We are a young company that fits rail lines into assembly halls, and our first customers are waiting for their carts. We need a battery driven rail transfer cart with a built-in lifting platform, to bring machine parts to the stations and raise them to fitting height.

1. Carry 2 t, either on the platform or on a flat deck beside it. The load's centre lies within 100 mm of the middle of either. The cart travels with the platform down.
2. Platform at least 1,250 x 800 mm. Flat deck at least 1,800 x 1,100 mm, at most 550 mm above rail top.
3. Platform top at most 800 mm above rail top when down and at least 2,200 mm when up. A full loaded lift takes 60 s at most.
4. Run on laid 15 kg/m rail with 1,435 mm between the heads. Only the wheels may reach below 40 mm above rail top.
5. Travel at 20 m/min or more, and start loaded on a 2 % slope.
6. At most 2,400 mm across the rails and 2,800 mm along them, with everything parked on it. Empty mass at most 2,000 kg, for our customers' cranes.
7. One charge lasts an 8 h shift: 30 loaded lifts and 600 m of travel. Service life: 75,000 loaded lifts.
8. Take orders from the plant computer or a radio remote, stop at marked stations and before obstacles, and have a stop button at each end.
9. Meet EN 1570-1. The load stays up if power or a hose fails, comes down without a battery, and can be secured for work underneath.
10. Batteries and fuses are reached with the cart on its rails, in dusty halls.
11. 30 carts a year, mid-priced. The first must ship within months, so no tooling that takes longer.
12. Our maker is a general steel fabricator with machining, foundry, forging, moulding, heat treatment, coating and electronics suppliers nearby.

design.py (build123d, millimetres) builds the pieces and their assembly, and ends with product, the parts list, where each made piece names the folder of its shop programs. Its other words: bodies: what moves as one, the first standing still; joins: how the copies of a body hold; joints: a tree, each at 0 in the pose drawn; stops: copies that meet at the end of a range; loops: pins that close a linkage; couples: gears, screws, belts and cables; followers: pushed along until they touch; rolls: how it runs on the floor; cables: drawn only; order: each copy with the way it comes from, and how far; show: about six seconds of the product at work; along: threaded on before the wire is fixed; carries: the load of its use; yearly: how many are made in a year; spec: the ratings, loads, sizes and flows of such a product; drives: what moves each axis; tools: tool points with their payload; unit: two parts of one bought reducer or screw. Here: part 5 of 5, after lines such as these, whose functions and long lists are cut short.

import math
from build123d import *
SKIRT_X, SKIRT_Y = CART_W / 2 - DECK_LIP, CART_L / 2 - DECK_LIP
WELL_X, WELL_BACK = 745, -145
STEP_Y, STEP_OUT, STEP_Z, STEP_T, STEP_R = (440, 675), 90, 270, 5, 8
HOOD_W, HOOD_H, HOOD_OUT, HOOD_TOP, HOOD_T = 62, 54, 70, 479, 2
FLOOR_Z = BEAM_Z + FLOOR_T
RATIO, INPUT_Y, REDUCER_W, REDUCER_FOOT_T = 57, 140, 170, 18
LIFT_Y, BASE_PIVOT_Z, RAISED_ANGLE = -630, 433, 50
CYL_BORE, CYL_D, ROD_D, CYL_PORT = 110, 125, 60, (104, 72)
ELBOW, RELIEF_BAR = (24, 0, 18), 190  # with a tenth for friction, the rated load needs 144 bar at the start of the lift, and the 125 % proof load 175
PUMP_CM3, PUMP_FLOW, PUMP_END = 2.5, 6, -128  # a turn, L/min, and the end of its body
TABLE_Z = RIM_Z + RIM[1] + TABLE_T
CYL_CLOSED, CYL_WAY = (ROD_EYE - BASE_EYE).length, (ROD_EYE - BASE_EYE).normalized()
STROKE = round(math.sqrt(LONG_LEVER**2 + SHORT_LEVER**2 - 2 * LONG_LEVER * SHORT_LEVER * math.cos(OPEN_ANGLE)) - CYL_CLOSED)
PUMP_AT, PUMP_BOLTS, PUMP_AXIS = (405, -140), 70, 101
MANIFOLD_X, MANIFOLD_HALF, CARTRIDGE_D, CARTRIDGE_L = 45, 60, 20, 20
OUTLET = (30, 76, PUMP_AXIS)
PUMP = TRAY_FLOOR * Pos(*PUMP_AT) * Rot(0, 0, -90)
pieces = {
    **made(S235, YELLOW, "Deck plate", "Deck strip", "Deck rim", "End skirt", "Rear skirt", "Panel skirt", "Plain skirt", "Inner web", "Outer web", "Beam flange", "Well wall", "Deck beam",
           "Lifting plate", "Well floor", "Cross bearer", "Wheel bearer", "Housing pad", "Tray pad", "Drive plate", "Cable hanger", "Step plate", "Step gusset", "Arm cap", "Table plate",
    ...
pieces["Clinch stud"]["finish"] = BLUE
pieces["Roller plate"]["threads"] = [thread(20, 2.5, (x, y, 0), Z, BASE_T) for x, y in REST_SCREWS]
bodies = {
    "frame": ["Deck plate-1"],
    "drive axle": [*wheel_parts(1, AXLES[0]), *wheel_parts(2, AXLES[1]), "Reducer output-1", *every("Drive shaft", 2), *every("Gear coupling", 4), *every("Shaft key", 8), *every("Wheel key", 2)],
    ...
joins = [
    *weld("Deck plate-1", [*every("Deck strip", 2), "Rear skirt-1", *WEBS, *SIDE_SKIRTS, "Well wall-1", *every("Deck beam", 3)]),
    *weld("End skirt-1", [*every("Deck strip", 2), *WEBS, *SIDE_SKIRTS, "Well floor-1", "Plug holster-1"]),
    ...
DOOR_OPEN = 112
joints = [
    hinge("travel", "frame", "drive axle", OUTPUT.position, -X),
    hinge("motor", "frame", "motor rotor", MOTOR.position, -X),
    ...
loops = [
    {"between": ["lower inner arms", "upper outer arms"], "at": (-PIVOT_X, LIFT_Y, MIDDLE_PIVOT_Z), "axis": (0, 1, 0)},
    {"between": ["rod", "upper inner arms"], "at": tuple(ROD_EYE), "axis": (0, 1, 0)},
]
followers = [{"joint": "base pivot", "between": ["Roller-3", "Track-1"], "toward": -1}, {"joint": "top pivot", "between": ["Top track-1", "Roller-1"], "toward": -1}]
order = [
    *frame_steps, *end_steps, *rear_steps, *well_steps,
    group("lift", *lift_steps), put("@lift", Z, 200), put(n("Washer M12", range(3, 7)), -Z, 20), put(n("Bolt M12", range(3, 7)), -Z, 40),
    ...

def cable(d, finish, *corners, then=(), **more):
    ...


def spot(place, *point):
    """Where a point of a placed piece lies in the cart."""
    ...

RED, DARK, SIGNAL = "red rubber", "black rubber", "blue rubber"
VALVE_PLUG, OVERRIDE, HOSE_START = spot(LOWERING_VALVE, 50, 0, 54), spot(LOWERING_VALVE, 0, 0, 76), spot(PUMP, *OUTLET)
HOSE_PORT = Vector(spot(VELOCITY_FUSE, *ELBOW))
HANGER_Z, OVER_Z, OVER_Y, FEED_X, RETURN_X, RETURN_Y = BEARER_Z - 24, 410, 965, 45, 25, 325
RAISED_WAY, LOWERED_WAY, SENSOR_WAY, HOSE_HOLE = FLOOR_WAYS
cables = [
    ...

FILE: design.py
    # Hydraulic hose EN 857 2SC DN6, 400 bar: straight for its crimped ends, and bent to 90 where 75 is allowed
    cable(14, DARK, HOSE_START, (HOSE_START[0], 100, HOSE_START[2]), (HOSE_HOLE[0], WELL_BACK, HANGER_Z), (*HOSE_HOLE, HANGER_Z), (*HOSE_HOLE, FLOOR_Z + 4), bend=6.5, then=[
        ["barrel", tuple(HOSE_PORT + CYL_WAY * 50), tuple(-CYL_WAY)], ["barrel", tuple(HOSE_PORT), tuple(-CYL_WAY)]]),
]

PAYLOAD_KG = 2000
WHEEL_RPM = 1500 / RATIO
PISTON_AREA = math.pi * CYL_BORE**2 / 4
THRUST = round(RELIEF_BAR / 10 * PISTON_AREA, -2)

product = {
    "name": "Rail guided transfer cart, 2 t, with double scissor lift",
    "yearly": 30,
    "pieces": pieces,
    "bodies": bodies,
    "joins": joins,
    "joints": joints,
    "loops": loops,
    "followers": followers,
    # Three stages of external gears turn the motor against the wheels
    "couples": [{"follows": "motor", "drive": "travel", "ratio": -RATIO, "between": ["Reducer input-1", "Reducer output-1"], "unit": True}],
    "stops": [
        {"joint": "lift", "at": 0, "between": ["Thrust arm-1", "Rest pad-1"]},
        {"joint": "display door", "at": 0, "between": ["Display door-1", "Seal frame-1"]}, {"joint": "display door", "at": DOOR_OPEN, "between": ["Display door-1", "Panel frame-1"]},
        {"joint": "button door", "at": 0, "between": ["Button door-1", "Seal frame-1"]}, {"joint": "button door", "at": DOOR_OPEN, "between": ["Button door-1", "Panel frame-1"]},
    ],
    "rolls": {"along": [0, 1, 0], "wheels": [["travel", "Wheel-1", "Wheel-2"], ["left idler", "Wheel-3"], ["right idler", "Wheel-4"]], "driven_by": "travel"},
    "drives": [
        # 7.0 N m x 57 x 0.92 at 58 A, and the peak at the controller's 100 A; 25 m/min on the 300 tread
        {"joint": "travel", "by": ["Motor case-1", "Motor rotor-1"], "rated": 365, "peak": 630, "speed": round(6 * WHEEL_RPM), "brake": True},
        # The 2.2 kW motor gives 6 L/min up to the relief pressure, 1.9 kW in the oil; the relief lets the 125 % proof load start
        # It has no friction brake: the check valve and the shut lowering valve hold the load
        {"joint": "lift", "by": ["Cylinder barrel-1", "Cylinder rod-1"], "rated": THRUST, "peak": THRUST, "speed": round(PUMP_FLOW * 1e6 / 60 / PISTON_AREA, 1), "brake": True},
    ],
    "tools": [{"on": "Table plate-1", "at": [0, LIFT_Y, TABLE_Z], "payload_kg": PAYLOAD_KG}],
    "carries": [{"on": ["Table plate-1"], "newtons": round(9.81 * PAYLOAD_KG)}],
    "cables": cables,
    "order": order,
    "show": [{"move": {"travel": -240}, "seconds": 1.5}, {"move": {"lift": STROKE}, "seconds": 2.5}, {"move": {"lift": 0}, "seconds": 2}, {"move": {"travel": 0}, "seconds": 1.5}],
    "spec": {"size": [2 * (SKIRT_X + STEP_OUT), 2 * (SKIRT_Y + HOOD_OUT), round(TABLE_Z, 1)], "grams": 1760000, "volts": 24, "watts": 3300,
             "flows": [{"of": "oil", "bar": RELIEF_BAR, "in": spot(PUMP, 3 - MANIFOLD_X, 0, PUMP_AXIS + 24), "out": spot(PUMP, OUTLET[0] - 3, *OUTLET[1:]), "bore": 4}]},
}
